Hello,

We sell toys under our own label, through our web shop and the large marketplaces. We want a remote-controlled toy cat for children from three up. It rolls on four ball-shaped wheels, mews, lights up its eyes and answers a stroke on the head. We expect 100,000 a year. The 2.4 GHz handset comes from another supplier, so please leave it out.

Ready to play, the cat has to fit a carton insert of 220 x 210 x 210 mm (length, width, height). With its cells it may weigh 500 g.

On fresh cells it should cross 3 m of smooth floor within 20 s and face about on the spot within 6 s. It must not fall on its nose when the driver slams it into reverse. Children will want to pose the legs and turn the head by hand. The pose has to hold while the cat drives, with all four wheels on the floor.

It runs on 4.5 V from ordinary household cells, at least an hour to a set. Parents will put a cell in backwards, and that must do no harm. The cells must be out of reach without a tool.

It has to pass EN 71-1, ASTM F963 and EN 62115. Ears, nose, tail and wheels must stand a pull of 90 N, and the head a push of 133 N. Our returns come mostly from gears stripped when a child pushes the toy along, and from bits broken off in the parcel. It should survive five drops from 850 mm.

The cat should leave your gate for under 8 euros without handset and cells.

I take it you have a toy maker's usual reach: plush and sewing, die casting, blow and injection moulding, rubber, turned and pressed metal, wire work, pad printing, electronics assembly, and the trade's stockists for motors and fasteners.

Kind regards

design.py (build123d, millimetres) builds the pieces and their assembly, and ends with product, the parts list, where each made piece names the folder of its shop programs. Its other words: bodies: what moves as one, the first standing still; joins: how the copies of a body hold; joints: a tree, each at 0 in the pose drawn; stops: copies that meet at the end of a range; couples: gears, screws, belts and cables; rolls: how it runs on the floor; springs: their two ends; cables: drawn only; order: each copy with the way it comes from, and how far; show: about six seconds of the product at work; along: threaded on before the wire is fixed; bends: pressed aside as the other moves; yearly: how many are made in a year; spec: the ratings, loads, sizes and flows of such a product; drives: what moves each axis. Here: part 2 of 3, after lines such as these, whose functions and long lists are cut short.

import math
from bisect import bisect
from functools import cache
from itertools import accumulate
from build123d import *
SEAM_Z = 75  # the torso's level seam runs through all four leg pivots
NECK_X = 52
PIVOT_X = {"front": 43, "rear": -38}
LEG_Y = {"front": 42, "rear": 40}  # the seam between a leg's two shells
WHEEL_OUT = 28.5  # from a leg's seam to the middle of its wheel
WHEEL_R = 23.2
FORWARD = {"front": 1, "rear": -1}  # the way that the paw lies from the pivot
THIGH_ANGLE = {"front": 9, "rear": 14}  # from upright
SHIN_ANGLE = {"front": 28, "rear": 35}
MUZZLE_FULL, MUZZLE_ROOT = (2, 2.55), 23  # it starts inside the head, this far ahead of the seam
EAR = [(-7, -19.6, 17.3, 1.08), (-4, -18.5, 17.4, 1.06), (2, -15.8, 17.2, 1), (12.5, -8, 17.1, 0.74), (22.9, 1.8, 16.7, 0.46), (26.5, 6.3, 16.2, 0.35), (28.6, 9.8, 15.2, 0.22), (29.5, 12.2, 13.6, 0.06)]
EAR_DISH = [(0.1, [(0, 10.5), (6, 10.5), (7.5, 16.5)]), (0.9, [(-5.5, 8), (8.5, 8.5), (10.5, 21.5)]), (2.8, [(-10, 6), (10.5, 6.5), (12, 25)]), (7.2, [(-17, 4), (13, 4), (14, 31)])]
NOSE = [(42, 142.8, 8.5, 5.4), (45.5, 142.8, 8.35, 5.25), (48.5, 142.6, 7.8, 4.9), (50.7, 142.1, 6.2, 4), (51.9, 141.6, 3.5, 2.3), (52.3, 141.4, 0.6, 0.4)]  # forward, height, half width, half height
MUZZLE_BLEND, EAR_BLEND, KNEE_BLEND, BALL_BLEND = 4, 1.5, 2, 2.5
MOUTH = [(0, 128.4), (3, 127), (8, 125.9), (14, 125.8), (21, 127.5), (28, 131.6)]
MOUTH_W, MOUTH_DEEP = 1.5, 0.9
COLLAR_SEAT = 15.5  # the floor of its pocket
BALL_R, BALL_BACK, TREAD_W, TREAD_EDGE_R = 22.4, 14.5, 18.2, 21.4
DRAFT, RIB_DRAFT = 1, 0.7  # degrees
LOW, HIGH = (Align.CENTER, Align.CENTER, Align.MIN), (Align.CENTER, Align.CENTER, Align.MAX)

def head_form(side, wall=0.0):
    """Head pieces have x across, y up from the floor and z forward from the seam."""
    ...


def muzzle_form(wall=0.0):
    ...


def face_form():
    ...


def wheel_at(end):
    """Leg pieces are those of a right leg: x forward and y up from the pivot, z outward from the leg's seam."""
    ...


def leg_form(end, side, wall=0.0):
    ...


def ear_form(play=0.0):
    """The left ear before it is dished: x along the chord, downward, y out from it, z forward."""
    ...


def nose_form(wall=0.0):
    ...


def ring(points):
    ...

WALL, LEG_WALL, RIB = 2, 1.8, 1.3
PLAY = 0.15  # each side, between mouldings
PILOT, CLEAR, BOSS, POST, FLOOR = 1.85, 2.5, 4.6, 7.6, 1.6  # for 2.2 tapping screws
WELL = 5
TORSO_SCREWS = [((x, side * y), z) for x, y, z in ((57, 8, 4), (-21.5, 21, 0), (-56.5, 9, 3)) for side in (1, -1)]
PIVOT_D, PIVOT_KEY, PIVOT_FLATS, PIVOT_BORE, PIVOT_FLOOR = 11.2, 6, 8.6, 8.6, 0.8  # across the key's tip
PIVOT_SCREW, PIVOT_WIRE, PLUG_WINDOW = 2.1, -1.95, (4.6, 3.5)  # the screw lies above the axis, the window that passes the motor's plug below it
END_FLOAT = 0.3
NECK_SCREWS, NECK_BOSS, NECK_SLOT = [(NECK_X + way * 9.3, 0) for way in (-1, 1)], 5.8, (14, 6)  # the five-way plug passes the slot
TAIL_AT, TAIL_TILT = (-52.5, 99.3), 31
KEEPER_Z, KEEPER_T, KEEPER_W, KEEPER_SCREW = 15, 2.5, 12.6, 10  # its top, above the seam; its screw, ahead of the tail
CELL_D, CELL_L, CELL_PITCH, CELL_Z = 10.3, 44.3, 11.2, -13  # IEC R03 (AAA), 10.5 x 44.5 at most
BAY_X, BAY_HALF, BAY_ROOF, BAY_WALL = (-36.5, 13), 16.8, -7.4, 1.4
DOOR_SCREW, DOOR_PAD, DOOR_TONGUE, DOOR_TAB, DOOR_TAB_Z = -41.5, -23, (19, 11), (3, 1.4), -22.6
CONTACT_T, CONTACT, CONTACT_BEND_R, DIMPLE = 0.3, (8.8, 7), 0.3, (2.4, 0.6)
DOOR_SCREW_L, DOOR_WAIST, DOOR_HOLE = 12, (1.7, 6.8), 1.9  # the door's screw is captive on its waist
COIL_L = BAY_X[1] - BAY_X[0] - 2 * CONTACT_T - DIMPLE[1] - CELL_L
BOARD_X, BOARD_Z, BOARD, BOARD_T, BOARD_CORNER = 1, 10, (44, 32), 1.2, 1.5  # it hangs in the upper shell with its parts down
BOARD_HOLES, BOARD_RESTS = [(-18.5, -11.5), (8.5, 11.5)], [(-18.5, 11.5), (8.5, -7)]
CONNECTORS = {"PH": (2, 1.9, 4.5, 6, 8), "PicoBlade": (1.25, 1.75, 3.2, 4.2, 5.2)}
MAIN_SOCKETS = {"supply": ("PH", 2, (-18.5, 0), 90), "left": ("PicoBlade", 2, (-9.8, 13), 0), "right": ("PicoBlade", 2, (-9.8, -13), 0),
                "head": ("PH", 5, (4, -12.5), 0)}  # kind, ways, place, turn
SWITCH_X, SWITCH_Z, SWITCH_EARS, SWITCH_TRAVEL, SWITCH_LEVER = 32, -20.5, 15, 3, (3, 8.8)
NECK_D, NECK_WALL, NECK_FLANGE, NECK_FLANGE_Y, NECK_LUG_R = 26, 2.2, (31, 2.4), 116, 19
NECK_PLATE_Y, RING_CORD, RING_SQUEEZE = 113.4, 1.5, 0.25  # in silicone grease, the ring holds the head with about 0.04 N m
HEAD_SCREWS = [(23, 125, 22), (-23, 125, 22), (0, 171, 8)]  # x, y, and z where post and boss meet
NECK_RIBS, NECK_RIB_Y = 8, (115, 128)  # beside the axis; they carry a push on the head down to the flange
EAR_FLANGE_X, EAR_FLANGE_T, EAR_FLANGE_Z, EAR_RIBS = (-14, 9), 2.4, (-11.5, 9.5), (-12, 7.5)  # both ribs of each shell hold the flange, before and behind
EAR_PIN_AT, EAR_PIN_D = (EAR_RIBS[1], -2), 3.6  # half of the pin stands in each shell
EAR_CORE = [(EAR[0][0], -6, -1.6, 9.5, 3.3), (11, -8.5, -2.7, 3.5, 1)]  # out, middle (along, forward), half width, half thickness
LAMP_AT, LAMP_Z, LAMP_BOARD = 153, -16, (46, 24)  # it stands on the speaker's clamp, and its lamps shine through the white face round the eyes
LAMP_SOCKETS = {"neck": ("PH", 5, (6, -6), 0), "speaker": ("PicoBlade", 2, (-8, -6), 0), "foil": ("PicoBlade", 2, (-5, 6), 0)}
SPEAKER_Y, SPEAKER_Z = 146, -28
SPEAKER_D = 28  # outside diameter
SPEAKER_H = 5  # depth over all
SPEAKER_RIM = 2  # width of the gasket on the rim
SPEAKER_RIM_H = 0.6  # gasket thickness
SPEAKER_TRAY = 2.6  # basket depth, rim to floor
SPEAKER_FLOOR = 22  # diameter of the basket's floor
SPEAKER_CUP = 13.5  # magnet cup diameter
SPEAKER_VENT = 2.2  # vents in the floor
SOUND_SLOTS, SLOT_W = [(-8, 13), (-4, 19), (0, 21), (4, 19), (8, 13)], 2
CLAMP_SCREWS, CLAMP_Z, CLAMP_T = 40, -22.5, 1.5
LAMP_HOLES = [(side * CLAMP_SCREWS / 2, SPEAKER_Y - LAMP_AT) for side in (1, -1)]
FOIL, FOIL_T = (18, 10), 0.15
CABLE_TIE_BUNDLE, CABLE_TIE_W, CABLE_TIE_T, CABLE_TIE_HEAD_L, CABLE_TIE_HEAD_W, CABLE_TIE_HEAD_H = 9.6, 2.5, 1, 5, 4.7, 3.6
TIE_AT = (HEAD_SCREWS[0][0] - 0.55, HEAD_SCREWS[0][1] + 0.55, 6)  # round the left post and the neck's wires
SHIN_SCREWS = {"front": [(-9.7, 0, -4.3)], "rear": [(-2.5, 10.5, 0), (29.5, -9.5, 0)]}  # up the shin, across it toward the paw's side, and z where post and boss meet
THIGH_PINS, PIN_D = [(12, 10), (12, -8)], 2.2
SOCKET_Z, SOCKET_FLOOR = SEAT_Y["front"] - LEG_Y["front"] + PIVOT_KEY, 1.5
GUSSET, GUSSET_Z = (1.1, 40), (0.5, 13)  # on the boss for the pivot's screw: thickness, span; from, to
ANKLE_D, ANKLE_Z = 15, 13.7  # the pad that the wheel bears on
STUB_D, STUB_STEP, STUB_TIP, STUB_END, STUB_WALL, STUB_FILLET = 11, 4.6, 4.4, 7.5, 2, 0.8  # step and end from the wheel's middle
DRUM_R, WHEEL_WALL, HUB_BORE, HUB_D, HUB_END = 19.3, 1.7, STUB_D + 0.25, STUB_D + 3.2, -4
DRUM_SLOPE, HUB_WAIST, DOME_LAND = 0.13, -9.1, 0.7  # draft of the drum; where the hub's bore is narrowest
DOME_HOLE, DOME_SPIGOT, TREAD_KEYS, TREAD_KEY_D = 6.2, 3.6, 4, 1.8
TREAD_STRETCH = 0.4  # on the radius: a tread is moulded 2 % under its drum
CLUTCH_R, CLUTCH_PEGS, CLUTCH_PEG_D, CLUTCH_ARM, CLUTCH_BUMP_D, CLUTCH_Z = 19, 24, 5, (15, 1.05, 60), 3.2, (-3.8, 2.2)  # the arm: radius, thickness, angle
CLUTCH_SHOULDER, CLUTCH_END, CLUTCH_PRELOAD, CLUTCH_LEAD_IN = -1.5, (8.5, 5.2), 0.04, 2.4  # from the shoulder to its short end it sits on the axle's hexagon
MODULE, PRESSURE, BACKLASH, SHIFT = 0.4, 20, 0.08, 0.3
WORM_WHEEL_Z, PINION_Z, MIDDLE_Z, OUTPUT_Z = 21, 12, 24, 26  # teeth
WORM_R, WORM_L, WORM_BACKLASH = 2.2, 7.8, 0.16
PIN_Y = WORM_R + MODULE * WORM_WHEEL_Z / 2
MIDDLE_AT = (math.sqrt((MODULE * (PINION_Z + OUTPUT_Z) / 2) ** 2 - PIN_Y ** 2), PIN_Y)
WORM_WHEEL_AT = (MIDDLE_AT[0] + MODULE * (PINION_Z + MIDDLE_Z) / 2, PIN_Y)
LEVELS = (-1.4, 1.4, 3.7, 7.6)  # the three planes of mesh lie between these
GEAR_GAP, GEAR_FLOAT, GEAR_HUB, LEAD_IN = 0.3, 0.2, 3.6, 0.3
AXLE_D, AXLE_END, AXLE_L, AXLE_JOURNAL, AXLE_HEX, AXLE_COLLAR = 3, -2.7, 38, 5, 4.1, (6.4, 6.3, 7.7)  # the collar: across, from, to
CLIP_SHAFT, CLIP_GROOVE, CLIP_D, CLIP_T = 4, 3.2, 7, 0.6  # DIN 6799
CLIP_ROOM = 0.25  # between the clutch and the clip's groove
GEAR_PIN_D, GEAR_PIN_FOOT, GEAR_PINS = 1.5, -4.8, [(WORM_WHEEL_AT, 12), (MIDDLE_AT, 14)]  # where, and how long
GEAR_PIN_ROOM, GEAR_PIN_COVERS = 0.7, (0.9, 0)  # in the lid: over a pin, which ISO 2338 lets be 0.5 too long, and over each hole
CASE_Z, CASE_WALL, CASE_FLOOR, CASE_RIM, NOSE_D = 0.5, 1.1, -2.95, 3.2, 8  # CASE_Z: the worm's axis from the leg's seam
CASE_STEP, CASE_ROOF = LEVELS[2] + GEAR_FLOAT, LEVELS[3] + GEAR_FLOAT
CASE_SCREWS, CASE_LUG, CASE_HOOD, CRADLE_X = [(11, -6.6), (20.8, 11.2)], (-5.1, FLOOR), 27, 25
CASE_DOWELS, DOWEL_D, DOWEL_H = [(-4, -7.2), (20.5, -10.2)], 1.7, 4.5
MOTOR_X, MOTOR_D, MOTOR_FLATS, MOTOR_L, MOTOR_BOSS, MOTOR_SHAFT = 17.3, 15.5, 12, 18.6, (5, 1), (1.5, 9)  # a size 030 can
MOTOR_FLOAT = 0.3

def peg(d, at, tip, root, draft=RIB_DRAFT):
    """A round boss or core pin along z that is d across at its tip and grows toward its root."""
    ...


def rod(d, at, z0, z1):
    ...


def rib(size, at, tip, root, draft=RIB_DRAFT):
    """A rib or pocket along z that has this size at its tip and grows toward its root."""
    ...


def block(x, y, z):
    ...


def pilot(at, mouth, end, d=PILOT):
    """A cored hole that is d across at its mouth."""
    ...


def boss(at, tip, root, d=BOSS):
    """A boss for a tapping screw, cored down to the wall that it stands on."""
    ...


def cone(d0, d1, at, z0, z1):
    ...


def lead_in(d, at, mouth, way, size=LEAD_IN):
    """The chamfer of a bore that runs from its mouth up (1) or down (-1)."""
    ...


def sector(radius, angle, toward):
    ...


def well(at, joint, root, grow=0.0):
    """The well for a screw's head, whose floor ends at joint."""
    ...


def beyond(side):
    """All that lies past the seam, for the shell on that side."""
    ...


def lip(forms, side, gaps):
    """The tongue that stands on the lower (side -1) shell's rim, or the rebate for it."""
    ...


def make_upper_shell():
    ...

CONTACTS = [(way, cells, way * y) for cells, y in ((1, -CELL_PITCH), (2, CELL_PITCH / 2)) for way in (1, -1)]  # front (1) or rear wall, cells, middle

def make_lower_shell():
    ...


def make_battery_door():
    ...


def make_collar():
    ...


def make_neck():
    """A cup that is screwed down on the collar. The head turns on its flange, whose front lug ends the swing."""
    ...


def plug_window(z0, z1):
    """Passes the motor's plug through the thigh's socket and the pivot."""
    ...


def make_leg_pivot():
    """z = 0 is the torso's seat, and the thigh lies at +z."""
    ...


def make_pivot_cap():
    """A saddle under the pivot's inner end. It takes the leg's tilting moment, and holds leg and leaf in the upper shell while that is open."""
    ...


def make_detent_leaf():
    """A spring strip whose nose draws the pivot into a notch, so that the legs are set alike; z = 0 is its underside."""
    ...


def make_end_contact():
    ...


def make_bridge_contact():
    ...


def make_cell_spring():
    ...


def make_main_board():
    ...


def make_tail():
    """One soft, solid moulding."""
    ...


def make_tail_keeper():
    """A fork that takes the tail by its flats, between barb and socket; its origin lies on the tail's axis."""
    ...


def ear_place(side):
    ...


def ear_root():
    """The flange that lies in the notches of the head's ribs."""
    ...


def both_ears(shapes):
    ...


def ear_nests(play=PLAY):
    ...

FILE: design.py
def ear_core(grow=0.0):
    """The hollow in the ear's thick root."""
    with BuildPart() as hollow:
        for way, (out, x, z, wide, thick) in zip((-1, 1), EAR_CORE):
            with BuildSketch(Plane.XZ.offset(-out - way * grow)):
                with Locations((x, z)):
                    Ellipse(wide + grow, thick + grow)
        loft(ruled=True)
    return hollow.part


def dish_ring(z, corners):
    """A three-cornered level of the ear's dish, with full sides and round corners."""
    corners, points = [Vector(-along, out, z) for along, out in corners], []
    middle = sum(corners, Vector()) / 3
    for a, b in zip(corners, corners[1:] + corners[:1]):
        outward = (b - a).cross(Vector(0, 0, -1)).normalized()
        points += [a + (a - middle).normalized() * 0.3, *(a + (b - a) * share + outward for share in (0.15, 0.5, 0.85))]
    return ring(points[2:] + points[:2])


def make_ear_left():
    with BuildPart() as ear:
        add(ear_form())
        add(Solid.make_loft([dish_ring(*level) for level in EAR_DISH]), mode=Mode.SUBTRACT)
        fillet(ear.faces().sort_by(SortBy.AREA)[-1].inner_wires().edges(), EAR_BLEND)
        add(ear_root())
        add([ear_core(), rod(EAR_PIN_D + 0.2, EAR_PIN_AT, -12, 12)], mode=Mode.SUBTRACT)
    return ear.part


def make_ear_right():
    with BuildPart() as ear:
        add(make_ear_left())
        mirror(about=Plane.YZ, mode=Mode.REPLACE)
    return ear.part


def upright(d, y0, y1):
    """A cylinder on the neck's axis."""
    return Solid.make_cylinder(d / 2, y1 - y0, Plane((0, y0, 0), x_dir=(1, 0, 0), z_dir=(0, 1, 0)))


def neck_bore():
    """The hole for the neck, and the step in which the friction ring is squeezed."""
    return [upright(NECK_D + 2 * PLAY, 100, NECK_FLANGE_Y), upright(NECK_D + 2 * (RING_CORD - RING_SQUEEZE), NECK_FLANGE_Y - RING_CORD - 0.3, NECK_FLANGE_Y)]


def head_ribs(half):
    """The plate under the neck's flange, two deep ribs over it, and the ribs that nest the ears."""
    plate = rib((2 * NECK_LUG_R, NECK_FLANGE_Y - 0.3 - NECK_PLATE_Y), (0, (NECK_FLANGE_Y - 0.3 + NECK_PLATE_Y) / 2), 0, 45 * half)
    reach = NECK_LUG_R if half > 0 else math.sqrt((NECK_FLANGE[0] / 2) ** 2 - (NECK_RIBS - RIB) ** 2)
    notch = rib((40, 2 * NECK_FLANGE[1] + 0.2), (0, NECK_FLANGE_Y), half * (reach + 0.5), 0)
    over = [rib((RIB, NECK_RIB_Y[1] - NECK_RIB_Y[0]), (side * NECK_RIBS, sum(NECK_RIB_Y) / 2), 0, 55 * half) - notch for side in (1, -1)]
    return [plate, *over, *both_ears([rib((RIB, 16), (x, EAR[0][0] + 5.7), 0, 40 * half) for x in EAR_RIBS])]


def ear_pins(half):
    """They pass through the ears' roots, and take a pull."""
    return [pin & head_form(half, WALL / 2) for pin in both_ears([peg(EAR_PIN_D, EAR_PIN_AT, 0, 30 * half)])]


def head_lip_gaps(grow):
    return [block((-NECK_LUG_R - 1.5 - grow, NECK_LUG_R + 1.5 + grow), (100, 120), (-1, 3)), *both_ears([block((-20 - grow, 21 + grow), (-8, 10), (-1, 3))])]


def nose_pocket(grow=0.0):
    with BuildPart() as pocket:
        for z, more in ((NOSE[0][0] - grow, 0.05), (NOSE[0][0] + 15, 0.2)):
            with BuildSketch(Plane.XY.offset(z)):
                with Locations((0, NOSE[0][1])):
                    Ellipse(NOSE[0][2] + grow + more, NOSE[0][3] + grow + more)
        loft(ruled=True)
    return pocket.part


def mouth_groove():
    with BuildPart() as groove:
        with BuildSketch(Plane.XY.offset(MUZZLE_ROOT + 8)):
            with BuildLine():
                lips = [Spline(*[(x, y + way * MOUTH_W / 2) for x, y in MOUTH]) for way in (1, -1)]
                Line(lips[0] @ 1, lips[1] @ 1)
                mirror(about=Plane.YZ)
            make_face()
        extrude(amount=24, dir=(0, 0, 1))
        add([muzzle_form(MOUTH_DEEP), head_form(1, MOUTH_DEEP / 2)], mode=Mode.SUBTRACT)
    return groove.part


def make_face_shell():
    with BuildPart() as room:
        add([head_form(1, WALL), muzzle_form(WALL)])
        add([nose_pocket(FLOOR), *head_ribs(1)], mode=Mode.SUBTRACT)
        add([boss((x, y), z, 55) for x, y, z in HEAD_SCREWS], mode=Mode.SUBTRACT)
    with BuildPart() as shell:
        add(face_form())
        add(mouth_groove(), mode=Mode.SUBTRACT)
        add(room.part, mode=Mode.SUBTRACT)
        add(lip(head_form, 1, head_lip_gaps), mode=Mode.SUBTRACT)
        add([*neck_bore(), *ear_nests()], mode=Mode.SUBTRACT)
        add(ear_pins(1))
        add([nose_pocket(), rod(CLEAR, (0, NOSE[0][1]), NOSE[0][0] - 3, NOSE[0][0] + 1)], mode=Mode.SUBTRACT)
    return shell.part


def make_rear_head_shell():
    posts = [peg(POST, (x, y), z, -40) for x, y, z in HEAD_SCREWS]
    with BuildPart() as room:
        add(head_form(-1, WALL))
        add(posts + head_ribs(-1), mode=Mode.SUBTRACT)
        add([rib((2.2, 3.6), (side * (NECK_LUG_R - 1.6), NECK_FLANGE_Y + 0.8), 0, -30) for side in (1, -1)], mode=Mode.SUBTRACT)  # the neck's stops
        seat = peg(SPEAKER_D + 2.8, (0, SPEAKER_Y), SPEAKER_Z + 2, -40) - rod(SPEAKER_D + 0.3, (0, SPEAKER_Y), SPEAKER_Z, 0) - pilot((0, SPEAKER_Y), SPEAKER_Z, -40, SPEAKER_D - 2 * SPEAKER_RIM + 0.4)
        add([seat, *(boss((side * CLAMP_SCREWS / 2, SPEAKER_Y), CLAMP_Z, -40) for side in (1, -1))], mode=Mode.SUBTRACT)
    with BuildPart() as shell:
        add(head_form(-1))
        add(room.part, mode=Mode.SUBTRACT)
        add(lip(head_form, -1, head_lip_gaps))
        add([post & beyond(-1) for post in posts])
        add([*neck_bore(), *ear_nests()], mode=Mode.SUBTRACT)
        add(ear_pins(-1))
        add([well((x, y), z, -40) for x, y, z in HEAD_SCREWS], mode=Mode.SUBTRACT)
        add([rod(CLEAR, (x, y), z - 3, z) for x, y, z in HEAD_SCREWS], mode=Mode.SUBTRACT)
        with BuildSketch(Plane.XY.offset(SPEAKER_Z)):
            for y, long in SOUND_SLOTS:
                with Locations((0, SPEAKER_Y + y)):
                    SlotOverall(long, SLOT_W)
        extrude(amount=-10, mode=Mode.SUBTRACT)
    return shell.part


def make_nose():
    with BuildPart() as room:
        add(nose_form(1.4))
        add(boss((0, NOSE[0][1]), NOSE[0][0], 55), mode=Mode.SUBTRACT)
    with BuildPart() as nose:
        add(nose_form())
        add(room.part, mode=Mode.SUBTRACT)
    return nose.part


def make_speaker_clamp():
    """A ring that presses on the speaker's rim, with two spacers for the lamp board; z = 0 lies on its two bosses."""
    ears = [(side * CLAMP_SCREWS / 2, 0) for side in (1, -1)]
    with BuildPart() as clamp:
        add(peg(SPEAKER_D - 0.2, (0, 0), SPEAKER_Z + SPEAKER_RIM_H + 0.5 - CLAMP_Z, 0))
        with BuildSketch():
            Circle(SPEAKER_D / 2 + 1)
            SlotCenterToCenter(CLAMP_SCREWS, 6.4)
        extrude(amount=CLAMP_T)
        add([peg(BOSS + 0.4, at, LAMP_Z - CLAMP_Z, CLAMP_T) for at in ears])
        add([peg(SPEAKER_D - 3.4, (0, 0), SPEAKER_Z - CLAMP_Z, CLAMP_T), *(rod(CLEAR, at, 0, LAMP_Z - CLAMP_Z) for at in ears)], mode=Mode.SUBTRACT)
    return clamp.part


def make_lamp_board():
    with BuildPart() as board:
        with BuildSketch():
            RectangleRounded(*LAMP_BOARD, BOARD_CORNER)
            with Locations(*LAMP_HOLES):
                Circle(CLEAR / 2, mode=Mode.SUBTRACT)
        extrude(amount=BOARD_T)
    return board.part


def make_touch_foil():
    """Stuck under the crown of the rear shell, so that no lead goes to the face."""
    with BuildPart() as foil:
        add(block((-FOIL[0] / 2, FOIL[0] / 2), (170, 190), (-1, -1 - FOIL[1])))
        add(head_form(-1, WALL + 0.02), mode=Mode.INTERSECT)
        add(head_form(-1, WALL + 0.02 + FOIL_T), mode=Mode.SUBTRACT)
    return foil.part


# ---------------------------------------------------------------- legs
def shin_place(end):
    """x up the shin from the wheel's axis."""
    return Location((*wheel_at(end), 0), (0, 0, 90 + FORWARD[end] * SHIN_ANGLE[end]))


def shin_screws(end):
    return [(tuple((shin_place(end) * Pos(up, -FORWARD[end] * across)).position)[:2], z) for up, across, z in SHIN_SCREWS[end]]


def thigh_pins(end):
    return [tuple(Vector(FORWARD[end] * across, -down).rotate(Axis.Z, FORWARD[end] * THIGH_ANGLE[end]))[:2] for down, across in THIGH_PINS]


def socket(grow=0.0):
    """Keys the pivot to the thigh."""
    with BuildPart() as key:
        add(peg(PIVOT_D + 0.1 + 2 * grow, (0, 0), SOCKET_Z + grow, -16))
        add(rib((PIVOT_FLATS + 0.05 + 2 * grow, 20), (0, 0), SOCKET_Z + grow, -16), mode=Mode.INTERSECT)
    return key.part


def cradle(half):
    """A rib across the front shin, notched for the gear case."""
    notch = Pos(0, 0, CASE_Z) * can(MOTOR_D + 2 * CASE_WALL + 0.4, MOTOR_FLATS + 2 * CASE_WALL + 0.4, CRADLE_X - 3, CRADLE_X + 3)
    return shin_place("front") * (rib((RIB, 44), (CRADLE_X, 0), 0, 20 * half) - notch)


@cache
def inner_leg(end):
    with BuildPart() as room:
        add(leg_form(end, -1, LEG_WALL))
        add([socket(SOCKET_FLOOR), *(peg(BOSS, at, 0, -16) - pilot(at, 0, -16, PIN_D + 0.15) for at in thigh_pins(end))], mode=Mode.SUBTRACT)
        add([peg(POST, at, z, -16) for at, z in shin_screws(end)], mode=Mode.SUBTRACT)
        if end == "front":
            add([cradle(-1), shin_place(end) * rib((14, RIB), (0, 0), CASE_Z + CASE_FLOOR - CASE_WALL - 0.1, -16) - peg(WELL + 1, shin_screws(end)[0][0], 0, -16)], mode=Mode.SUBTRACT)
    with BuildPart() as shell:
        add(leg_form(end, -1))
        add(room.part, mode=Mode.SUBTRACT)
        add([socket(), *(well(at, z, -16) for at, z in shin_screws(end))], mode=Mode.SUBTRACT)
        add([rod(CLEAR, at, z - 3, z) for at, z in [*shin_screws(end), ((0, PIVOT_SCREW), SOCKET_Z + SOCKET_FLOOR)]], mode=Mode.SUBTRACT)
        add(plug_window(SOCKET_Z - 1, SOCKET_Z + 2), mode=Mode.SUBTRACT)
    return shell.part


def stub(wall=0.0):
    """The stub that a rear wheel turns on, from the shin's pad to its step; with a wall, its bore."""
    at, land = wheel_at("rear"), WHEEL_OUT + HUB_END
    tip = (STUB_TIP + 2.8, WHEEL_OUT + STUB_STEP) if not wall else (STUB_TIP + 2.8 - wall, WHEEL_OUT - 1.5)
    return [peg(STUB_D - 0.2 - 2 * wall, at, land, 0 if wall else ANKLE_Z), cone(STUB_D - 0.2 - 2 * wall, tip[0], at, land, tip[1])]


def pivot_gussets():
    """They spread a pull on the wheel from the boss for the pivot's screw into the thigh."""
    at = (0, PIVOT_SCREW)
    slope = cone(BOSS - 0.4, GUSSET[1], at, *GUSSET_Z) - rod(BOSS - 1, at, 0, 20)
    return [rib(size, at, *GUSSET_Z) & slope for size in (GUSSET, GUSSET[::-1])]


@cache
def outer_leg(end):
    at, bosses = wheel_at(end), [boss(at, z, 20) for at, z in [*shin_screws(end), ((0, PIVOT_SCREW), SOCKET_Z + SOCKET_FLOOR)]]
    with BuildPart() as room:
        add(leg_form(end, 1, LEG_WALL))
        add(bosses + [peg(PIN_D + 0.8, pin, 0, 20) for pin in thigh_pins(end)], mode=Mode.SUBTRACT)
        add(pivot_gussets(), mode=Mode.SUBTRACT)
        if end == "front":
            add([cradle(1), peg(NOSE_D + 2.6, at, CASE_Z + CASE_ROOF + CASE_WALL + 0.1, 20)], mode=Mode.SUBTRACT)
        else:  # the stub goes on inside, and a cross of ribs spreads its moment into the shin
            add([peg(STUB_D - 0.2, at, 3, 20), *(shin_place(end) * Rot(0, 0, turn) * rib((40, RIB), (0, 0), 4, 20) for turn in (45, -45))], mode=Mode.SUBTRACT)
    with BuildPart() as shell:
        add([leg_form(end, 1), peg(ANKLE_D, at, ANKLE_Z, 8, DRAFT)])
        add(room.part, mode=Mode.SUBTRACT)
        add([b & beyond(1) for b in bosses if b.bounding_box().min.Z < -1] + [rod(PIN_D, pin, -2.5, 0) for pin in thigh_pins(end)])
        if end == "front":  # the gear case's nose passes here
            add(peg(NOSE_D + 0.25, at, ANKLE_Z, 5), mode=Mode.SUBTRACT)
        else:
            add([*stub(), rod(STUB_TIP, at, WHEEL_OUT + STUB_STEP, WHEEL_OUT + STUB_END)])
            fillet(shell.edges().filter_by(GeomType.CIRCLE).filter_by_position(Axis.Z, ANKLE_Z - 0.01, ANKLE_Z + 0.01).sort_by(SortBy.RADIUS)[0], STUB_FILLET)
            add([*stub(STUB_WALL), pilot(at, WHEEL_OUT + STUB_END, WHEEL_OUT, 1.7)], mode=Mode.SUBTRACT)
    return shell.part


def other_side(right):
    with BuildPart() as left:
        add(right)
        mirror(about=Plane.XY, mode=Mode.REPLACE)
    return left.part


def make_front_right_inner():
    return inner_leg("front")


def make_front_right_outer():
    return outer_leg("front")


def make_front_left_inner():
    return other_side(inner_leg("front"))


def make_front_left_outer():
    return other_side(outer_leg("front"))


def make_rear_right_inner():
    return inner_leg("rear")


def make_rear_right_outer():
    return outer_leg("rear")


def make_rear_left_inner():
    return other_side(inner_leg("rear"))


def make_rear_left_outer():
    return other_side(outer_leg("rear"))


# ---------------------------------------------------------------- wheels: z outward from the middle of the tread
def on_ball(z, radius=BALL_R):
    return math.sqrt(radius ** 2 - z ** 2), z


def tread_keys(more=0.0):
    return [peg(TREAD_KEY_D + more, tuple(Vector(DRUM_R - 0.1, 0).rotate(Axis.Z, 45 + k * 360 / TREAD_KEYS))[:2], TREAD_W / 2, -TREAD_W / 2) for k in range(TREAD_KEYS)]


def make_wheel_hub():
    """The inner half of a ball, with the drum for its tread. In a front wheel, the round ribs in the drum are the slip clutch's outer part; their coned ends lead its arms in."""
    edge, back, floor, bore = TREAD_W / 2, -BALL_BACK, WHEEL_WALL - BALL_BACK, HUB_BORE / 2
    clutch_rib = peg(CLUTCH_PEG_D - 0.1, (0, 0), CLUTCH_Z[1], floor) + cone(CLUTCH_PEG_D - 0.1, CLUTCH_PEG_D / 2, (0, 0), CLUTCH_Z[1], CLUTCH_Z[1] + CLUTCH_LEAD_IN)
    with BuildPart() as hub:
        with BuildSketch(Plane.XZ) as section:
            with BuildLine():
                ThreePointArc(on_ball(back), on_ball(-12), on_ball(-edge))
                Polyline(on_ball(-edge), (DRUM_R + DRUM_SLOPE, -edge), (DRUM_R - DRUM_SLOPE, edge), (DRUM_R - WHEEL_WALL + DRUM_SLOPE, edge), (DRUM_R - WHEEL_WALL - DRUM_SLOPE, -edge - 1.4),
                         on_ball(floor, BALL_R - WHEEL_WALL), (HUB_D / 2 + 0.12, floor), (HUB_D / 2, HUB_END), (bore + 0.07, HUB_END), (bore, HUB_WAIST), (bore + 0.07, back + 0.6), (bore + 0.65, back), on_ball(back))
            make_face()
            fillet(section.vertices().group_by(Axis.Y)[0].sort_by(Axis.X)[-1], BALL_BLEND)
        revolve(axis=Axis.Z)
        add(tread_keys())
        with PolarLocations(CLUTCH_R, CLUTCH_PEGS, 180 / CLUTCH_PEGS):
            add(clutch_rib & rod(2 * (DRUM_R - WHEEL_WALL) + 0.5, (-CLUTCH_R, 0), -20, 20))
    return hub.part

def dome(hole):
    edge, inside = TREAD_W / 2, DRUM_R - WHEEL_WALL + 0.02
    foot, top = math.sqrt((BALL_R - WHEEL_WALL) ** 2 - (inside - 1.4) ** 2), BALL_R - WHEEL_WALL
    with BuildPart() as cap:
        with BuildSketch(Plane.XZ):
            with BuildLine():
                CenterArc((0, 0), BALL_R, 90, -math.degrees(math.acos((edge + DOME_LAND) / BALL_R)))
                Polyline(on_ball(edge + DOME_LAND), (on_ball(edge + DOME_LAND)[0] + 0.02, edge), (inside + 0.06, edge), (inside, edge - DOME_SPIGOT + 0.4), (inside - 0.4, edge - DOME_SPIGOT), (inside - 1.3, edge - DOME_SPIGOT), (inside - 1.4, foot))
                CenterArc((0, 0), top, 90, -math.degrees(math.acos(foot / top)))
                Line((0, top), (0, BALL_R))
            make_face()
        revolve(axis=Axis.Z)
        if hole:  # a well for the screw, whose floor turns on the stub's tip
            add(peg(DOME_HOLE + 2.6, (0, 0), STUB_STEP + END_FLOAT, top + 0.3))
            add([peg(DOME_HOLE, (0, 0), STUB_END - END_FLOAT, BALL_R + 1), rod(STUB_TIP + 0.25, (0, 0), 0, STUB_END)], mode=Mode.SUBTRACT)
        else:  # a tube that centres the wheel on the clutch's short end
            add(peg(CLUTCH_END[0] + 2.5, (0, 0), CLUTCH_Z[1] + 0.1, top + 0.3) - peg(CLUTCH_END[0] - 0.1, (0, 0), top + 1, CLUTCH_Z[1]))
    return cap.part


def make_front_dome():
    return dome(False)


def make_rear_dome():
    return dome(True)


def make_tread():
    edge, bore = TREAD_W / 2, DRUM_R - TREAD_STRETCH
    with BuildPart() as tread:
        with BuildSketch(Plane.XZ) as section:
            with BuildLine():
                ThreePointArc((TREAD_EDGE_R, -edge), (WHEEL_R, 0), (TREAD_EDGE_R, edge))
                Polyline((TREAD_EDGE_R, edge), (bore - DRUM_SLOPE, edge), (bore + DRUM_SLOPE, -edge), (TREAD_EDGE_R, -edge))
            make_face()
            fillet(section.vertices().group_by(Axis.X)[-1], 0.6)
        revolve(axis=Axis.Z)
        add(tread_keys(0.2), mode=Mode.SUBTRACT)
    return tread.part


def clutch_pockets():
    """They core the clutch's hub out between its spokes."""
    with BuildPart() as pockets:
        with BuildSketch(Plane.XY.offset(CLUTCH_Z[1])):
            add([sector(CLUTCH_END[0] / 2 + 1.15, 140, toward) for toward in (90, -90)])
            Circle(CLUTCH_END[0] / 2, mode=Mode.SUBTRACT)
        extrude(amount=-3.5, taper=RIB_DRAFT)
    return pockets.part


def make_slip_clutch():
    """It slips onto the axle's hexagon, up to the shoulder. Each spoke has a leading and a trailing arm, whose tips ride over the hub's ribs."""
    radius, thick, angle = CLUTCH_ARM
    pitch, spoke = math.pi / CLUTCH_PEGS, radius + thick / 2 - 0.3
    bump_r = CLUTCH_R * math.cos(pitch) - math.sqrt(((CLUTCH_PEG_D + CLUTCH_BUMP_D) / 2) ** 2 - (CLUTCH_R * math.sin(pitch)) ** 2)
    with BuildPart() as arms:
        add(peg(2 * radius + thick - 0.1, (0, 0), *CLUTCH_Z) - peg(2 * radius - thick, (0, 0), *CLUTCH_Z[::-1]))
        extrude(sector(CLUTCH_R, 2 * angle, 0), 10, dir=(0, 0, 1), both=True, mode=Mode.INTERSECT)
        with PolarLocations(bump_r + CLUTCH_PRELOAD, 2, -angle, 2 * angle, endpoint=True):
            add(peg(CLUTCH_BUMP_D - 0.15, (0, 0), *CLUTCH_Z))
        add(rib((spoke, 2.1), (spoke / 2, 0), *CLUTCH_Z))
    with BuildPart() as clutch:
        add(peg(HUB_D - 1.3, (0, 0), *CLUTCH_Z))
        with PolarLocations(0, 2):
            add(arms.part)
        add([peg(STUB_D - 0.15, (0, 0), 0.3 - BALL_BACK, CLUTCH_Z[0]), rod(CLUTCH_END[0], (0, 0), CLUTCH_Z[1], CLUTCH_END[1])])
        chamfer(clutch.edges().group_by(Axis.Z)[0] + clutch.edges().group_by(Axis.Z)[-1], LEAD_IN)
        cup = CLUTCH_Z[0] - 1
        add([clutch_pockets(), peg(STUB_D - 3.2, (0, 0), cup, -BALL_BACK), peg(AXLE_JOURNAL + 0.08, (0, 0), CLUTCH_SHOULDER, cup), lead_in(AXLE_JOURNAL + 0.15, (0, 0), cup, 1)], mode=Mode.SUBTRACT)
        with BuildSketch(Plane.XY.offset(CLUTCH_SHOULDER)):
            RegularPolygon(AXLE_HEX / 2 + 0.09, 6, major_radius=False)
        extrude(amount=CLUTCH_END[1] - CLUTCH_SHOULDER, taper=0.55, mode=Mode.SUBTRACT)
    return clutch.part


# ---------------------------------------------------------------- wheel drive
def teeth(count, shift=0.0):
    """An involute wheel with a tooth on +x. Its roots are fully rounded."""
    pitch, angle = MODULE * count / 2, math.radians(PRESSURE)
    base, root, tip = pitch * math.cos(angle), pitch + MODULE * (shift - 1.25), pitch + MODULE * (shift + 1)
    involute = lambda r: math.tan(a := math.acos(min(base / r, 1))) - a
    half = lambda r: math.degrees((MODULE * (math.pi / 2 + 2 * shift * math.tan(angle)) - BACKLASH / 2) / (2 * pitch) + involute(pitch) - involute(r))
    at = lambda r, turn: Vector(r, 0).rotate(Axis.Z, turn)
    foot, edges = min(root + base * math.sin(math.radians(180 / count - half(base))), base - 0.05), []  # where the round meets the flanks
    for k in range(count):
        middle = k * 360 / count
        for way in (-1, 1):
            edges.append(Edge.make_three_point_arc(*(at(r, middle + way * half(r)) for r in (base, (base + tip) / 2, tip))))
            edges.append(Edge.make_line(at(foot, middle + way * half(base)), at(base, middle + way * half(base))))
        edges.append(Edge.make_line(at(tip, middle - half(tip)), at(tip, middle + half(tip))))
        edges.append(Edge.make_three_point_arc(at(foot, middle + half(base)), at(root, middle + 180 / count), at(foot, middle + 360 / count - half(base))))
    return Face(Wire(edges))


def gear(wheels, hub, bore, mouth, way):
    """The pin or axle enters the bore at mouth, upward (1) or downward (-1)."""
    with BuildPart() as part:
        for count, shift, z0, z1 in wheels:
            extrude(Pos(0, 0, z0) * teeth(count, shift), z1 - z0, dir=(0, 0, 1))
        if hub:
            add(rod(hub[0], (0, 0), hub[1], wheels[0][2]))
        add([rod(bore, (0, 0), -10, 10), lead_in(bore, (0, 0), mouth, way)], mode=Mode.SUBTRACT)
    return part.part


def make_worm_wheel():
    return gear([(WORM_WHEEL_Z, 0, LEVELS[0], LEVELS[1]), (PINION_Z, SHIFT, LEVELS[1], LEVELS[2])], None, GEAR_PIN_D + 0.08, LEVELS[0], 1)


def make_middle_gear():
    return gear([(MIDDLE_Z, -SHIFT, LEVELS[1] + GEAR_GAP, LEVELS[2]), (PINION_Z, SHIFT, LEVELS[2], LEVELS[3])], (GEAR_HUB, LEVELS[0]), GEAR_PIN_D + 0.08, LEVELS[0], 1)


def make_output_gear():
    """Pressed over the axle's knurl until the collar meets the floor of its recess."""
    across, floor, _ = AXLE_COLLAR
    with BuildPart() as wheel:
        add(gear([(OUTPUT_Z, -SHIFT, LEVELS[2] + GEAR_GAP, LEVELS[3])], (AXLE_D + 1.7, LEVELS[1]), AXLE_D - 0.06, floor, -1))
        add(rod(across + 0.3, (0, 0), floor, LEVELS[3]), mode=Mode.SUBTRACT)
    return wheel.part


def worm_bore():
    d = MOTOR_SHAFT[0] - 0.04
    return [rod(d, (0, 0), MOTOR_X - MOTOR_SHAFT[1] - WORM_WHEEL_AT[0], WORM_L / 2), lead_in(d, (0, 0), WORM_L / 2, -1)]


def make_worm():
    """One start, right hand; its groove passes +x at z = 0. It is pressed on until the shaft meets the floor of its bore."""
    lead, slope = math.pi * MODULE, math.tan(math.radians(PRESSURE))
    half = lambda r: lead / 4 + WORM_BACKLASH / 2 + (r - WORM_R) * slope
    root, tip = WORM_R - 1.25 * MODULE, WORM_R + MODULE
    with BuildPart() as groove:
        with BuildLine():
            path = Helix(lead, lead, WORM_R)
        with BuildSketch(Plane.XZ):
            Polygon((root, -half(root)), (tip + 0.1, -half(tip + 0.1)), (tip + 0.1, half(tip + 0.1)), (root, half(root)), align=None)
        sweep(path=path, is_frenet=True)
    with BuildPart() as worm:
        Cylinder(tip, WORM_L, rotation=(0, 0, 90))
        for k in range(-4, 4):
            add(groove.part.translate((0, 0, k * lead)), mode=Mode.SUBTRACT)
        add(worm_bore(), mode=Mode.SUBTRACT)
    return worm.part


AXLE_SHOULDER, AXLE_GROOVE = (WHEEL_OUT - CASE_Z + z for z in (CLUTCH_SHOULDER, CLUTCH_END[1] + CLIP_ROOM))


def axle_profile():
    """The axle as it is headed, before its hexagon and its groove: (radius, z)."""
    (collar, under, over), r, tip, corner, end = AXLE_COLLAR, AXLE_D / 2, CLIP_SHAFT / 2, AXLE_HEX / math.sqrt(3), AXLE_END + AXLE_L
    return [(0, AXLE_END), (r - LEAD_IN, AXLE_END), (r, AXLE_END + LEAD_IN), (r, under), (collar / 2, under), (collar / 2, over), (AXLE_JOURNAL / 2, over), (AXLE_JOURNAL / 2, AXLE_SHOULDER),
            (corner, AXLE_SHOULDER), (corner, AXLE_GROOVE - 0.8), (tip, AXLE_GROOVE - 0.2), (tip, end - LEAD_IN), (tip - LEAD_IN, end), (0, end)]


def make_axle():
    """Its collar, under the case's lid, and its E-clip lock the wheel to the leg. The knurl under the output gear, 0.12 over the diameter, is drawn smooth."""
    with BuildPart() as axle:
        with BuildSketch(Plane.XZ):
            Polygon(*axle_profile(), align=None)
            with Locations((CLIP_GROOVE / 2, AXLE_GROOVE)):
                Rectangle(AXLE_D, CLIP_T + 0.05, align=(Align.MIN, Align.MIN), mode=Mode.SUBTRACT)
        revolve(axis=Axis.Z)
        with BuildSketch(Plane.XY.offset(AXLE_SHOULDER)):
            Circle(AXLE_JOURNAL)
            RegularPolygon(AXLE_HEX / 2, 6, major_radius=False, mode=Mode.SUBTRACT)
        extrude(amount=AXLE_GROOVE - AXLE_SHOULDER, mode=Mode.SUBTRACT)
    return axle.part


def can(d, flats, x0, x1):
    """The motor's section along x."""
    return Solid.make_cylinder(d / 2, x1 - x0, Plane.YZ.offset(x0)) & block((x0, x1), (-d, d), (-flats / 2, flats / 2))


def chamber(grow, half):
    """The room that the gears turn in, drafted from the case's seam. The lid rises over the last pair."""
    tip = lambda count, shift: MODULE * (count / 2 + 1 + shift) + 0.35 + grow
    step, deep = (CASE_STEP + grow, CASE_ROOF + grow) if half > 0 else (CASE_FLOOR - grow,) * 2
    with BuildPart() as room:
        with BuildSketch():
            with Locations(MIDDLE_AT):
                Circle(tip(MIDDLE_Z, -SHIFT))
            with Locations((MIDDLE_AT[0] - 1, -WORM_R - 0.8 - grow)):
                Rectangle(MOTOR_X - CASE_WALL - MIDDLE_AT[0] + 1 + grow / 2, WORM_R + 0.8 + PIN_Y + grow, align=(Align.MIN, Align.MIN))
            with Locations(WORM_WHEEL_AT):
                Circle(tip(WORM_WHEEL_Z, 0))
            with Locations(((MIDDLE_AT[0] + WORM_WHEEL_AT[0]) / 2, PIN_Y)):
                Rectangle(WORM_WHEEL_AT[0] - MIDDLE_AT[0], 2 * (tip(WORM_WHEEL_Z, 0) - 0.5))
        extrude(amount=step, taper=RIB_DRAFT)
        add([peg(2 * tip(OUTPUT_Z, -SHIFT), (0, 0), deep, 0), peg(2 * tip(PINION_Z, SHIFT), MIDDLE_AT, deep, 0)])
    return room.part


def along_worm(d, x0, x1):
    return Solid.make_cylinder(d / 2, x1 - x0, Plane.YZ.offset(x0))


def motor_room(half):
    """The motor's seat, with drafted ends, and the half bore for its boss."""
    ends = rib((MOTOR_L + MOTOR_FLOAT, 30), (MOTOR_X + (MOTOR_L + MOTOR_FLOAT) / 2, 0), half * (MOTOR_FLATS / 2 + 0.5), 0)
    return (can(MOTOR_D + 0.2, MOTOR_FLATS + 0.2, MOTOR_X - 1, MOTOR_X + MOTOR_L + 1) & ends) + along_worm(MOTOR_BOSS[0] + 0.1, MOTOR_X - 2, MOTOR_X + 1)


def case_half(half):
    end, outside = MOTOR_X + MOTOR_L + MOTOR_FLOAT + 0.1, (MOTOR_D + 2 * CASE_WALL + 0.2, MOTOR_FLATS + 2 * CASE_WALL + 0.2)
    lug = CASE_LUG[half > 0]
    with BuildPart() as case:
        add(can(*outside, MOTOR_X - 3, end + 3))
        add(rib((CASE_HOOD - MOTOR_X + CASE_WALL, 30), ((CASE_HOOD + MOTOR_X - CASE_WALL) / 2, 0), 8 * half, 0) + rib((end + CASE_WALL - MOTOR_X, 30), ((end + CASE_WALL + MOTOR_X) / 2, 0), CASE_RIM * half, 0), mode=Mode.INTERSECT)
        add(chamber(CASE_WALL, half))
        for x, y in CASE_SCREWS:
            add([peg(BOSS, (x, y), lug, 0), rib((3, 3.4), (x, y - math.copysign(2, y)), half * FLOOR, 0)])
        add([peg(DOWEL_D + 2.6, at, half * FLOOR, 0) for at in CASE_DOWELS])
        add(chamber(0, half), mode=Mode.SUBTRACT)
        add([motor_room(half), block((end - 1, end + 3), (-6, 6), (-4, 4))], mode=Mode.SUBTRACT)
        add([rod(CLEAR, at, 0, lug) if half > 0 else pilot(at, 0, lug) for at in CASE_SCREWS], mode=Mode.SUBTRACT)
    return case.part


def make_case_base():
    """The gears' pins are pressed in to the floors of their holes. Two pointed dowels lead the lid onto the pins, which locate it."""
    top = LEVELS[0] - 0.1
    with BuildPart() as base:
        add(case_half(-1))
        for at, _ in GEAR_PINS:
            add([peg(GEAR_HUB, at, top, CASE_FLOOR), peg(GEAR_HUB + 0.4, at, GEAR_PIN_FOOT - CASE_WALL, CASE_FLOOR - 0.5)])
            add([rod(GEAR_PIN_D - 0.04, at, GEAR_PIN_FOOT, top), lead_in(GEAR_PIN_D - 0.04, at, top, -1)], mode=Mode.SUBTRACT)
        for at in CASE_DOWELS:
            add([peg(DOWEL_D - 0.1, at, DOWEL_H - 1, 0), cone(DOWEL_D - 0.1, 0.9, at, DOWEL_H - 1, DOWEL_H)])
        add(peg(AXLE_D + 2.4, (0, 0), LEVELS[1] - GEAR_FLOAT, CASE_FLOOR))
        add([rod(AXLE_D + 0.1, (0, 0), CASE_FLOOR, LEVELS[1]), lead_in(AXLE_D + 0.1, (0, 0), LEVELS[1] - GEAR_FLOAT, -1)], mode=Mode.SUBTRACT)
    return base.part


def make_case_lid():
    """A blind hole shuts the short pin in; the leg's shell lies over the long pin's open one. Only the axle's hexagon and smooth journal pass its nose."""
    with BuildPart() as lid:
        add(case_half(1))
        add(peg(NOSE_D, (0, 0), ANKLE_Z - CASE_Z, CASE_ROOF + 0.5))
        chamfer(lid.edges().group_by(Axis.Z)[-1], LEAD_IN)
        for (at, long), roof, cover in zip(GEAR_PINS, (CASE_STEP, CASE_ROOF), GEAR_PIN_COVERS):
            top = GEAR_PIN_FOOT + long + GEAR_PIN_ROOM
            add(peg(GEAR_HUB, at, top + cover, roof + 0.5))
            add([rod(GEAR_PIN_D + 0.05, at, roof, top), lead_in(GEAR_PIN_D + 0.05, at, roof, 1)], mode=Mode.SUBTRACT)
        for d, at, mouth, end in [(AXLE_JOURNAL + 0.1, (0, 0), CASE_ROOF, 20), *((DOWEL_D + 2 * PLAY, at, 0, FLOOR) for at in CASE_DOWELS)]:
            add([rod(d, at, mouth, end), lead_in(d, at, mouth, 1)], mode=Mode.SUBTRACT)
    return lid.part


# ---------------------------------------------------------------- bought parts
def make_motor():
    """Its shaft lies along x, where it lies in the gear case."""
    with BuildPart() as motor:
        add(can(MOTOR_D, MOTOR_FLATS, MOTOR_X, MOTOR_X + MOTOR_L))
        fillet(motor.faces().sort_by(Axis.X)[0].edges(), 0.6)
        add(along_worm(MOTOR_BOSS[0], MOTOR_X - MOTOR_BOSS[1], MOTOR_X + MOTOR_L + MOTOR_BOSS[1]))
        add(along_worm(MOTOR_SHAFT[0] + 0.04, MOTOR_X - 2, MOTOR_X + 3), mode=Mode.SUBTRACT)
        with Locations((MOTOR_X + MOTOR_L + 1, 4.5, 0), (MOTOR_X + MOTOR_L + 1, -4.5, 0)):  # terminals
            Box(2.4, 0.3, 1.6)
    return motor.part


def make_motor_shaft():
    with BuildPart() as shaft:
        add(along_worm(MOTOR_SHAFT[0], MOTOR_X - MOTOR_SHAFT[1], MOTOR_X + 2.9))
        chamfer(shaft.edges().group_by(Axis.X)[0], 0.2)
    return shaft.part


def make_motor_capacitor():
    """Soldered across the terminals."""
    with BuildPart() as capacitor:
        with Locations((MOTOR_X + MOTOR_L + 1.9, 0, 0)):
            Cylinder(0.25, 8.7, rotation=(90, 0, 0))
            Cylinder(0.8, 3.4, rotation=(90, 0, 0))
    return capacitor.part


def make_gear_pin(length):
    with BuildPart() as pin:
        Cylinder(GEAR_PIN_D / 2, length, align=LOW)
        chamfer(pin.edges().filter_by(GeomType.CIRCLE), 0.15)
    return pin.part


def make_screw(length, d=2.2, head=4.2):
    with BuildPart() as screw:
        with BuildSketch(Plane.XZ):
            Polygon((0, -length), (0.1 * d, -length), (d / 2, 0.8 * d - length), (d / 2, 0), (head / 2, 0), (head / 2, 1.05), (1.4, 1.8), (0, 1.8), align=None)
        revolve(axis=Axis.Z)
        with Locations((0, 0, 1.8)):
            for turn in (0, 90):
                Box(2.2, 0.5, 1, rotation=(0, 0, turn), align=HIGH, mode=Mode.SUBTRACT)
    return screw.part


def make_door_screw():
    with BuildPart() as screw:
        add(make_screw(DOOR_SCREW_L))
        add(rod(CLEAR, (0, 0), 0, -DOOR_WAIST[1]) - rod(DOOR_WAIST[0], (0, 0), 0, -DOOR_WAIST[1]), mode=Mode.SUBTRACT)
    return screw.part


def make_e_clip():
    """It lies open toward +x."""
    with BuildPart() as clip:
        with BuildSketch():
            Circle(CLIP_D / 2)
            Circle(CLIP_GROOVE / 2, mode=Mode.SUBTRACT)
            Rectangle(CLIP_D, 0.85 * CLIP_GROOVE, align=(Align.MIN, Align.CENTER), mode=Mode.SUBTRACT)
        extrude(amount=CLIP_T)
    return clip.part


def make_cell():
    with BuildPart() as cell:
        Cylinder(CELL_D / 2, CELL_L - 1.2, align=LOW)
        chamfer(cell.edges().filter_by(GeomType.CIRCLE), 0.4)
        Cylinder(1.85, CELL_L, align=LOW)
    return cell.part


def make_ring(bore, cord):
    with BuildPart() as oring:
        Torus((bore + cord) / 2, cord / 2)
    return oring.part


def make_switch_body():
    """Its plate lies on z = 0, and the lever points down."""
    with BuildPart() as body:
        with BuildSketch():
            RectangleRounded(SWITCH_EARS + 4.8, 5.8, 1)
            with GridLocations(SWITCH_EARS, 0, 2, 1):
                Circle(CLEAR / 2, mode=Mode.SUBTRACT)
        extrude(amount=0.5)
        Box(10.4, 5.8, 5, align=LOW)
        with GridLocations(3, 0, 3, 1):
            Box(0.5, 1.6, 8, align=LOW)
        Box(SWITCH_LEVER[0] + SWITCH_TRAVEL, SWITCH_LEVER[0] + 0.1, 2, align=LOW, mode=Mode.SUBTRACT)
    return body.part


def make_switch_lever():
    with BuildPart() as lever:
        with Locations((SWITCH_TRAVEL / 2, 0, 1.95)):  # switched on
            Box(SWITCH_LEVER[0], SWITCH_LEVER[0], SWITCH_LEVER[1] + 1.95, align=HIGH)
    return lever.part


def plug_nose(kind, ways, more=0.0):
    """The part of a plug that goes into its socket, with its key."""
    pitch, beyond_pins, wide, high, _ = CONNECTORS[kind]
    long, thick = pitch * ways + beyond_pins - 1.2 + more, wide - 1.2 + more
    return block((-long / 2, long / 2), (-thick / 2, thick / 2), (1.5, high)) + block((-0.5, 0.5), (-wide / 2, 0), (2.5, high))


def make_socket(kind, ways):
    pitch, beyond_pins, wide, high, _ = CONNECTORS[kind]
    with BuildPart() as housing:
        Box(pitch * ways + beyond_pins, wide, high, align=LOW)
        add(plug_nose(kind, ways), mode=Mode.SUBTRACT)
    return housing.part


def make_plug(kind, ways):
    """It holds by friction, where it lies in its socket."""
    pitch, beyond_pins, wide, high, mated = CONNECTORS[kind]
    with BuildPart() as plug:
        add(plug_nose(kind, ways, 0.04))
        with Locations((0, 0, high)):
            Box(pitch * ways + beyond_pins, wide, mated - high, align=LOW)
    return plug.part


def make_cable_tie():
    r = CABLE_TIE_BUNDLE / 2
    with BuildPart() as tie:
        with Locations((-r - CABLE_TIE_T / 2, 0, -r - CABLE_TIE_HEAD_H / 2)):
            Box(CABLE_TIE_HEAD_L, CABLE_TIE_HEAD_W, CABLE_TIE_HEAD_H)
            fillet(tie.edges().filter_by(Axis.Z), CABLE_TIE_HEAD_L / 5)
            fillet(tie.faces().sort_by(Axis.Z)[0].edges(), CABLE_TIE_T / 3)
            Box(CABLE_TIE_T * 2, CABLE_TIE_W + 0.6, CABLE_TIE_HEAD_H, mode=Mode.SUBTRACT)  # the slot for the tail
            Box(CABLE_TIE_T, CABLE_TIE_W, CABLE_TIE_HEAD_H)  # the tail, cut flush
        with BuildSketch(Plane.XZ):  # the strap leaves the head sideways and comes back down into it
            Circle(r + CABLE_TIE_T)
            with Locations((-(r + CABLE_TIE_T) / 2, -(r + CABLE_TIE_T) / 2)):
                Rectangle(r + CABLE_TIE_T, r + CABLE_TIE_T)
            Circle(r, mode=Mode.SUBTRACT)
            with Locations((-r / 2, -r / 2)):
                Rectangle(r, r, mode=Mode.SUBTRACT)
        extrude(amount=CABLE_TIE_W / 2, both=True)
    return tie.part


def make_speaker_basket():
    a, b, g = SPEAKER_D / 2 - SPEAKER_RIM - 0.8, SPEAKER_FLOOR / 2, -SPEAKER_RIM_H
    with BuildPart() as basket:
        with BuildSketch(Plane.XZ):  # 0.5 mm sheet, pressed to a tray with a flat rim
            with BuildLine():
                Polyline((0, -SPEAKER_TRAY), (b, -SPEAKER_TRAY), (a, g), (SPEAKER_D / 2, g), (SPEAKER_D / 2, g - 0.5), (a + 0.5, g - 0.5), (b + 0.4, -SPEAKER_TRAY - 0.5), (0, -SPEAKER_TRAY - 0.5), close=True)
            make_face()
        revolve(axis=Axis.Z)
        with PolarLocations((SPEAKER_CUP + SPEAKER_FLOOR) / 4, 6):
            Cylinder(SPEAKER_VENT / 2, 100, mode=Mode.SUBTRACT)
        with Locations((0, 0, -SPEAKER_H)):
            Cylinder(SPEAKER_CUP / 2, SPEAKER_H - SPEAKER_TRAY, align=(Align.CENTER, Align.CENTER, Align.MIN))  # the magnet in its cup
        fillet(basket.edges().group_by(Axis.Z)[0], 0.5)
    return basket.part


def make_speaker_cone():
    a, g, c = SPEAKER_D / 2 - SPEAKER_RIM, -SPEAKER_RIM_H, SPEAKER_CUP * 0.36
    roll, low = 0.07 * SPEAKER_D, -SPEAKER_TRAY + 0.6
    with BuildPart() as diaphragm:
        with BuildSketch(Plane.XZ):  # rim, roll, cone and dome: one curve drawn twice, 0.25 mm apart
            with BuildLine():
                for up in (0, 0.25):
                    Line((a - 0.02, g + up), (a - 0.8, g + up))
                    ThreePointArc((a - 0.8, g + up), (a - 0.8 - roll / 2, g + up + 0.1 * roll), (a - 0.8 - roll, g + up))
                    Line((a - 0.8 - roll, g + up), (c, low + up))
                    ThreePointArc((c, low + up), (c / 2, low + up + 0.19 * c), (0, low + up + 0.25 * c))
                Line((a - 0.02, g), (a - 0.02, g + 0.25))
                Line((0, low + 0.25 * c), (0, low + 0.25 * c + 0.25))
            make_face()
        revolve(axis=Axis.Z)
    return diaphragm.part


def make_speaker_gasket():
    with BuildPart() as gasket:
        Cylinder(SPEAKER_D / 2, SPEAKER_RIM_H, align=(Align.CENTER, Align.CENTER, Align.MAX))
        Cylinder(SPEAKER_D / 2 - SPEAKER_RIM, SPEAKER_RIM_H, align=(Align.CENTER, Align.CENTER, Align.MAX), mode=Mode.SUBTRACT)
    return gasket.part


def make_speaker_terminals():
    wide = (SPEAKER_FLOOR - SPEAKER_CUP) / 2 - 0.6
    with BuildPart() as terminals:
        with Locations((0, -(SPEAKER_FLOOR + SPEAKER_CUP) / 4, -SPEAKER_TRAY - 0.5)):
            Box(SPEAKER_CUP * 0.38, wide, 0.6, align=(Align.CENTER, Align.CENTER, Align.MAX))
        with Locations((-SPEAKER_CUP * 0.1, -(SPEAKER_FLOOR + SPEAKER_CUP) / 4, -SPEAKER_TRAY - 1.1), (SPEAKER_CUP * 0.1, -(SPEAKER_FLOOR + SPEAKER_CUP) / 4, -SPEAKER_TRAY - 1.1)):
            Cylinder(min(wide, SPEAKER_CUP * 0.2) * 0.4, 0.2, align=(Align.CENTER, Align.CENTER, Align.MAX))  # solder
    return terminals.part


# ---------------------------------------------------------------- where things lie
TORSO_PLACE = Pos(0, 0, SEAM_Z)
HEAD_PLACE = Plane((NECK_X, 0, 0), x_dir=(0, 1, 0), z_dir=(1, 0, 0)).location
BOARD_PLACE = TORSO_PLACE * Pos(BOARD_X, 0, BOARD_Z) * Rot(0, 180, 0)
LAMP_PLACE = HEAD_PLACE * Pos(0, LAMP_AT, LAMP_Z)
SOCKETS = {name: (kind, ways, board * Location((*at, BOARD_T), (0, 0, turn)))
           for board, sockets in ((BOARD_PLACE, MAIN_SOCKETS), (LAMP_PLACE, LAMP_SOCKETS)) for name, (kind, ways, at, turn) in sockets.items()}
SPEAKER_PLACE = HEAD_PLACE * Pos(0, SPEAKER_Y, SPEAKER_Z) * Rot(0, 180, 0)
OVER = Rot(180, 0, 0)
SIDES = {1: "left", -1: "right"}


def plugged(make, *size):
    """A socket or plug of this kind and number of ways, at each of its places."""
    part = make(*size)
    return [place * part for kind, ways, place in SOCKETS.values() if (kind, ways) == size]


def leg_place(end, side):
    return Location((PIVOT_X[end], side * LEG_Y[end], SEAM_Z), (90, 0, 0))


def in_leg(end, side, at, z):
    """A place in a leg, with z outward and y up."""
    return leg_place(end, side) * Pos(*at, -side * z) * Rot(0, 90 + 90 * side, 0)


def wheel_place(end, side):
    return in_leg(end, side, wheel_at(end), WHEEL_OUT)


def drive_place(side):
    """Both legs take the same drive, turned over."""
    return leg_place("front", side) * shin_place("front") * Rot(90 + 90 * side, 0, 0) * Pos(0, 0, CASE_Z)


def in_mesh(turn, count, toward, other):
    """How a wheel of other teeth is turned, to mesh with one that is turned by turn."""
    return toward + 180 + 180 / other - (turn - toward) * count / other


MIDDLE_TURN = in_mesh(0, OUTPUT_Z, math.degrees(math.atan2(MIDDLE_AT[1], MIDDLE_AT[0])), PINION_Z)
WORM_WHEEL_TURN = in_mesh(MIDDLE_TURN, MIDDLE_Z, 0, PINION_Z)
WORM_PLACE = Plane((WORM_WHEEL_AT[0], 0, 0), x_dir=(0, 1, 0), z_dir=(1, 0, 0)).location * Rot(0, 0, (270 - WORM_WHEEL_TURN) * WORM_WHEEL_Z % 360)


def bay_end(way, y):
    """On the bay's front (1) or rear (-1) wall, with z toward the cells."""
    return TORSO_PLACE * Plane((BAY_X[way > 0], y, CELL_Z), x_dir=(0, -way, 0), z_dir=(-way, 0, 0)).location


CELL_ENDS = [bay_end(-1, -CELL_PITCH), bay_end(1, 0), bay_end(-1, CELL_PITCH)]  # each cell's minus end

if __name__ == "__main__":
    tiny, short, medium, clamp_screw, long = (make_screw(length) for length in (5, 6.5, 8, 13, 16))
    pivot, leaf, cap = make_leg_pivot(), make_detent_leaf(), make_pivot_cap()
    hub, tread, front_dome, rear_dome, clip = make_wheel_hub(), make_tread(), make_front_dome(), make_rear_dome(), make_e_clip()
    base, lid, motor, shaft, capacitor, axle = make_case_base(), make_case_lid(), make_motor(), make_motor_shaft(), make_motor_capacitor(), make_axle()
    short_pin, long_pin = (make_gear_pin(length) for _, length in GEAR_PINS)
    worm, worm_wheel, middle, output, clutch = make_worm(), make_worm_wheel(), make_middle_gear(), make_output_gear(), make_slip_clutch()
    end_contact, bridge, coil, cell, wheel_screw = make_end_contact(), make_bridge_contact(), make_cell_spring(), make_cell(), make_screw(7, 2, 5.8)
    gearboxes = [drive_place(side) for side in SIDES]
    assembly = Compound(children=[
        TORSO_PLACE * make_upper_shell(),  # Upper shell-1
        TORSO_PLACE * make_lower_shell(),  # Lower shell-1
        *[TORSO_PLACE * Pos(*at, z - FLOOR) * OVER * medium for at, z in TORSO_SCREWS],  # Shell screw
        TORSO_PLACE * make_battery_door(),  # Battery door-1
        TORSO_PLACE * Pos(DOOR_SCREW, 0, DOOR_PAD - FLOOR) * OVER * make_door_screw(),  # Door screw-1
        *[bay_end(way, y) * end_contact for way, cells, y in CONTACTS if cells == 1],  # End contact
        *[bay_end(way, y) * bridge for way, cells, y in CONTACTS if cells == 2],  # Bridge contact
        *[place * Pos(0, 0, CONTACT_T) * coil for place in CELL_ENDS],  # Cell spring
        *[place * Pos(0, 0, CONTACT_T + COIL_L) * cell for place in CELL_ENDS],  # Cell
        TORSO_PLACE * Pos(SWITCH_X, 0, SWITCH_Z) * make_switch_body(),  # Switch body-1
        TORSO_PLACE * Pos(SWITCH_X, 0, SWITCH_Z) * make_switch_lever(),  # Switch lever-1
        *[TORSO_PLACE * Pos(SWITCH_X + way * SWITCH_EARS / 2, 0, SWITCH_Z + 0.5) * tiny for way in (1, -1)],  # Switch screw
        BOARD_PLACE * make_main_board(),  # Main board-1
        *[BOARD_PLACE * Pos(*at, BOARD_T) * short for at in BOARD_HOLES],  # Short screw
        *plugged(make_socket, "PH", 2),  # Two-way socket
        *plugged(make_plug, "PH", 2),  # Two-way plug
        *plugged(make_socket, "PH", 5),  # Five-way socket
        *plugged(make_plug, "PH", 5),  # Five-way plug
        *plugged(make_socket, "PicoBlade", 2),  # Small socket
        *plugged(make_plug, "PicoBlade", 2),  # Small plug
        Rot(90, 0, 0) * make_tail(),  # Tail-1
        TORSO_PLACE * Pos(TAIL_AT[0], 0, KEEPER_Z) * make_tail_keeper(),  # Tail keeper-1
        TORSO_PLACE * make_collar(),  # Collar-1
        TORSO_PLACE * make_neck(),  # Neck-1
        *[TORSO_PLACE * Pos(*at, COLLAR_SEAT - FLOOR) * OVER * medium for at in NECK_SCREWS],  # Shell screw
        Pos(NECK_X, 0, NECK_FLANGE_Y - 0.3 - RING_CORD / 2) * make_ring(NECK_D, RING_CORD),  # Neck ring-1
        HEAD_PLACE * make_face_shell(),  # Face shell-1
        HEAD_PLACE * make_rear_head_shell(),  # Rear head shell-1
        *[HEAD_PLACE * Pos(x, y, z - FLOOR) * OVER * medium for x, y, z in HEAD_SCREWS],  # Shell screw
        HEAD_PLACE * ear_place(1) * make_ear_left(),  # Ear left-1
        HEAD_PLACE * ear_place(-1) * make_ear_right(),  # Ear right-1
        HEAD_PLACE * make_nose(),  # Nose-1
        HEAD_PLACE * Pos(0, NOSE[0][1], NOSE[0][0] - FLOOR) * OVER * short,  # Short screw-3
        LAMP_PLACE * make_lamp_board(),  # Lamp board-1
        HEAD_PLACE * Pos(*TIE_AT) * Rot(90, 0, 0) * make_cable_tie(),  # Cable tie-1
        HEAD_PLACE * make_touch_foil(),  # Touch foil-1
        SPEAKER_PLACE * make_speaker_basket(),  # Speaker basket-1

        SPEAKER_PLACE * make_speaker_cone(),  # Speaker cone-1
        SPEAKER_PLACE * make_speaker_gasket(),  # Speaker gasket-1
        SPEAKER_PLACE * make_speaker_terminals(),  # Speaker terminals-1
        HEAD_PLACE * Pos(0, SPEAKER_Y, CLAMP_Z) * make_speaker_clamp(),  # Speaker clamp-1
        *[LAMP_PLACE * Pos(*at, BOARD_T) * clamp_screw for at in LAMP_HOLES],  # Clamp screw
        leg_place("front", 1) * make_front_left_inner(),  # Front left inner-1
        leg_place("front", 1) * make_front_left_outer(),  # Front left outer-1
        leg_place("front", -1) * make_front_right_inner(),  # Front right inner-1
        leg_place("front", -1) * make_front_right_outer(),  # Front right outer-1
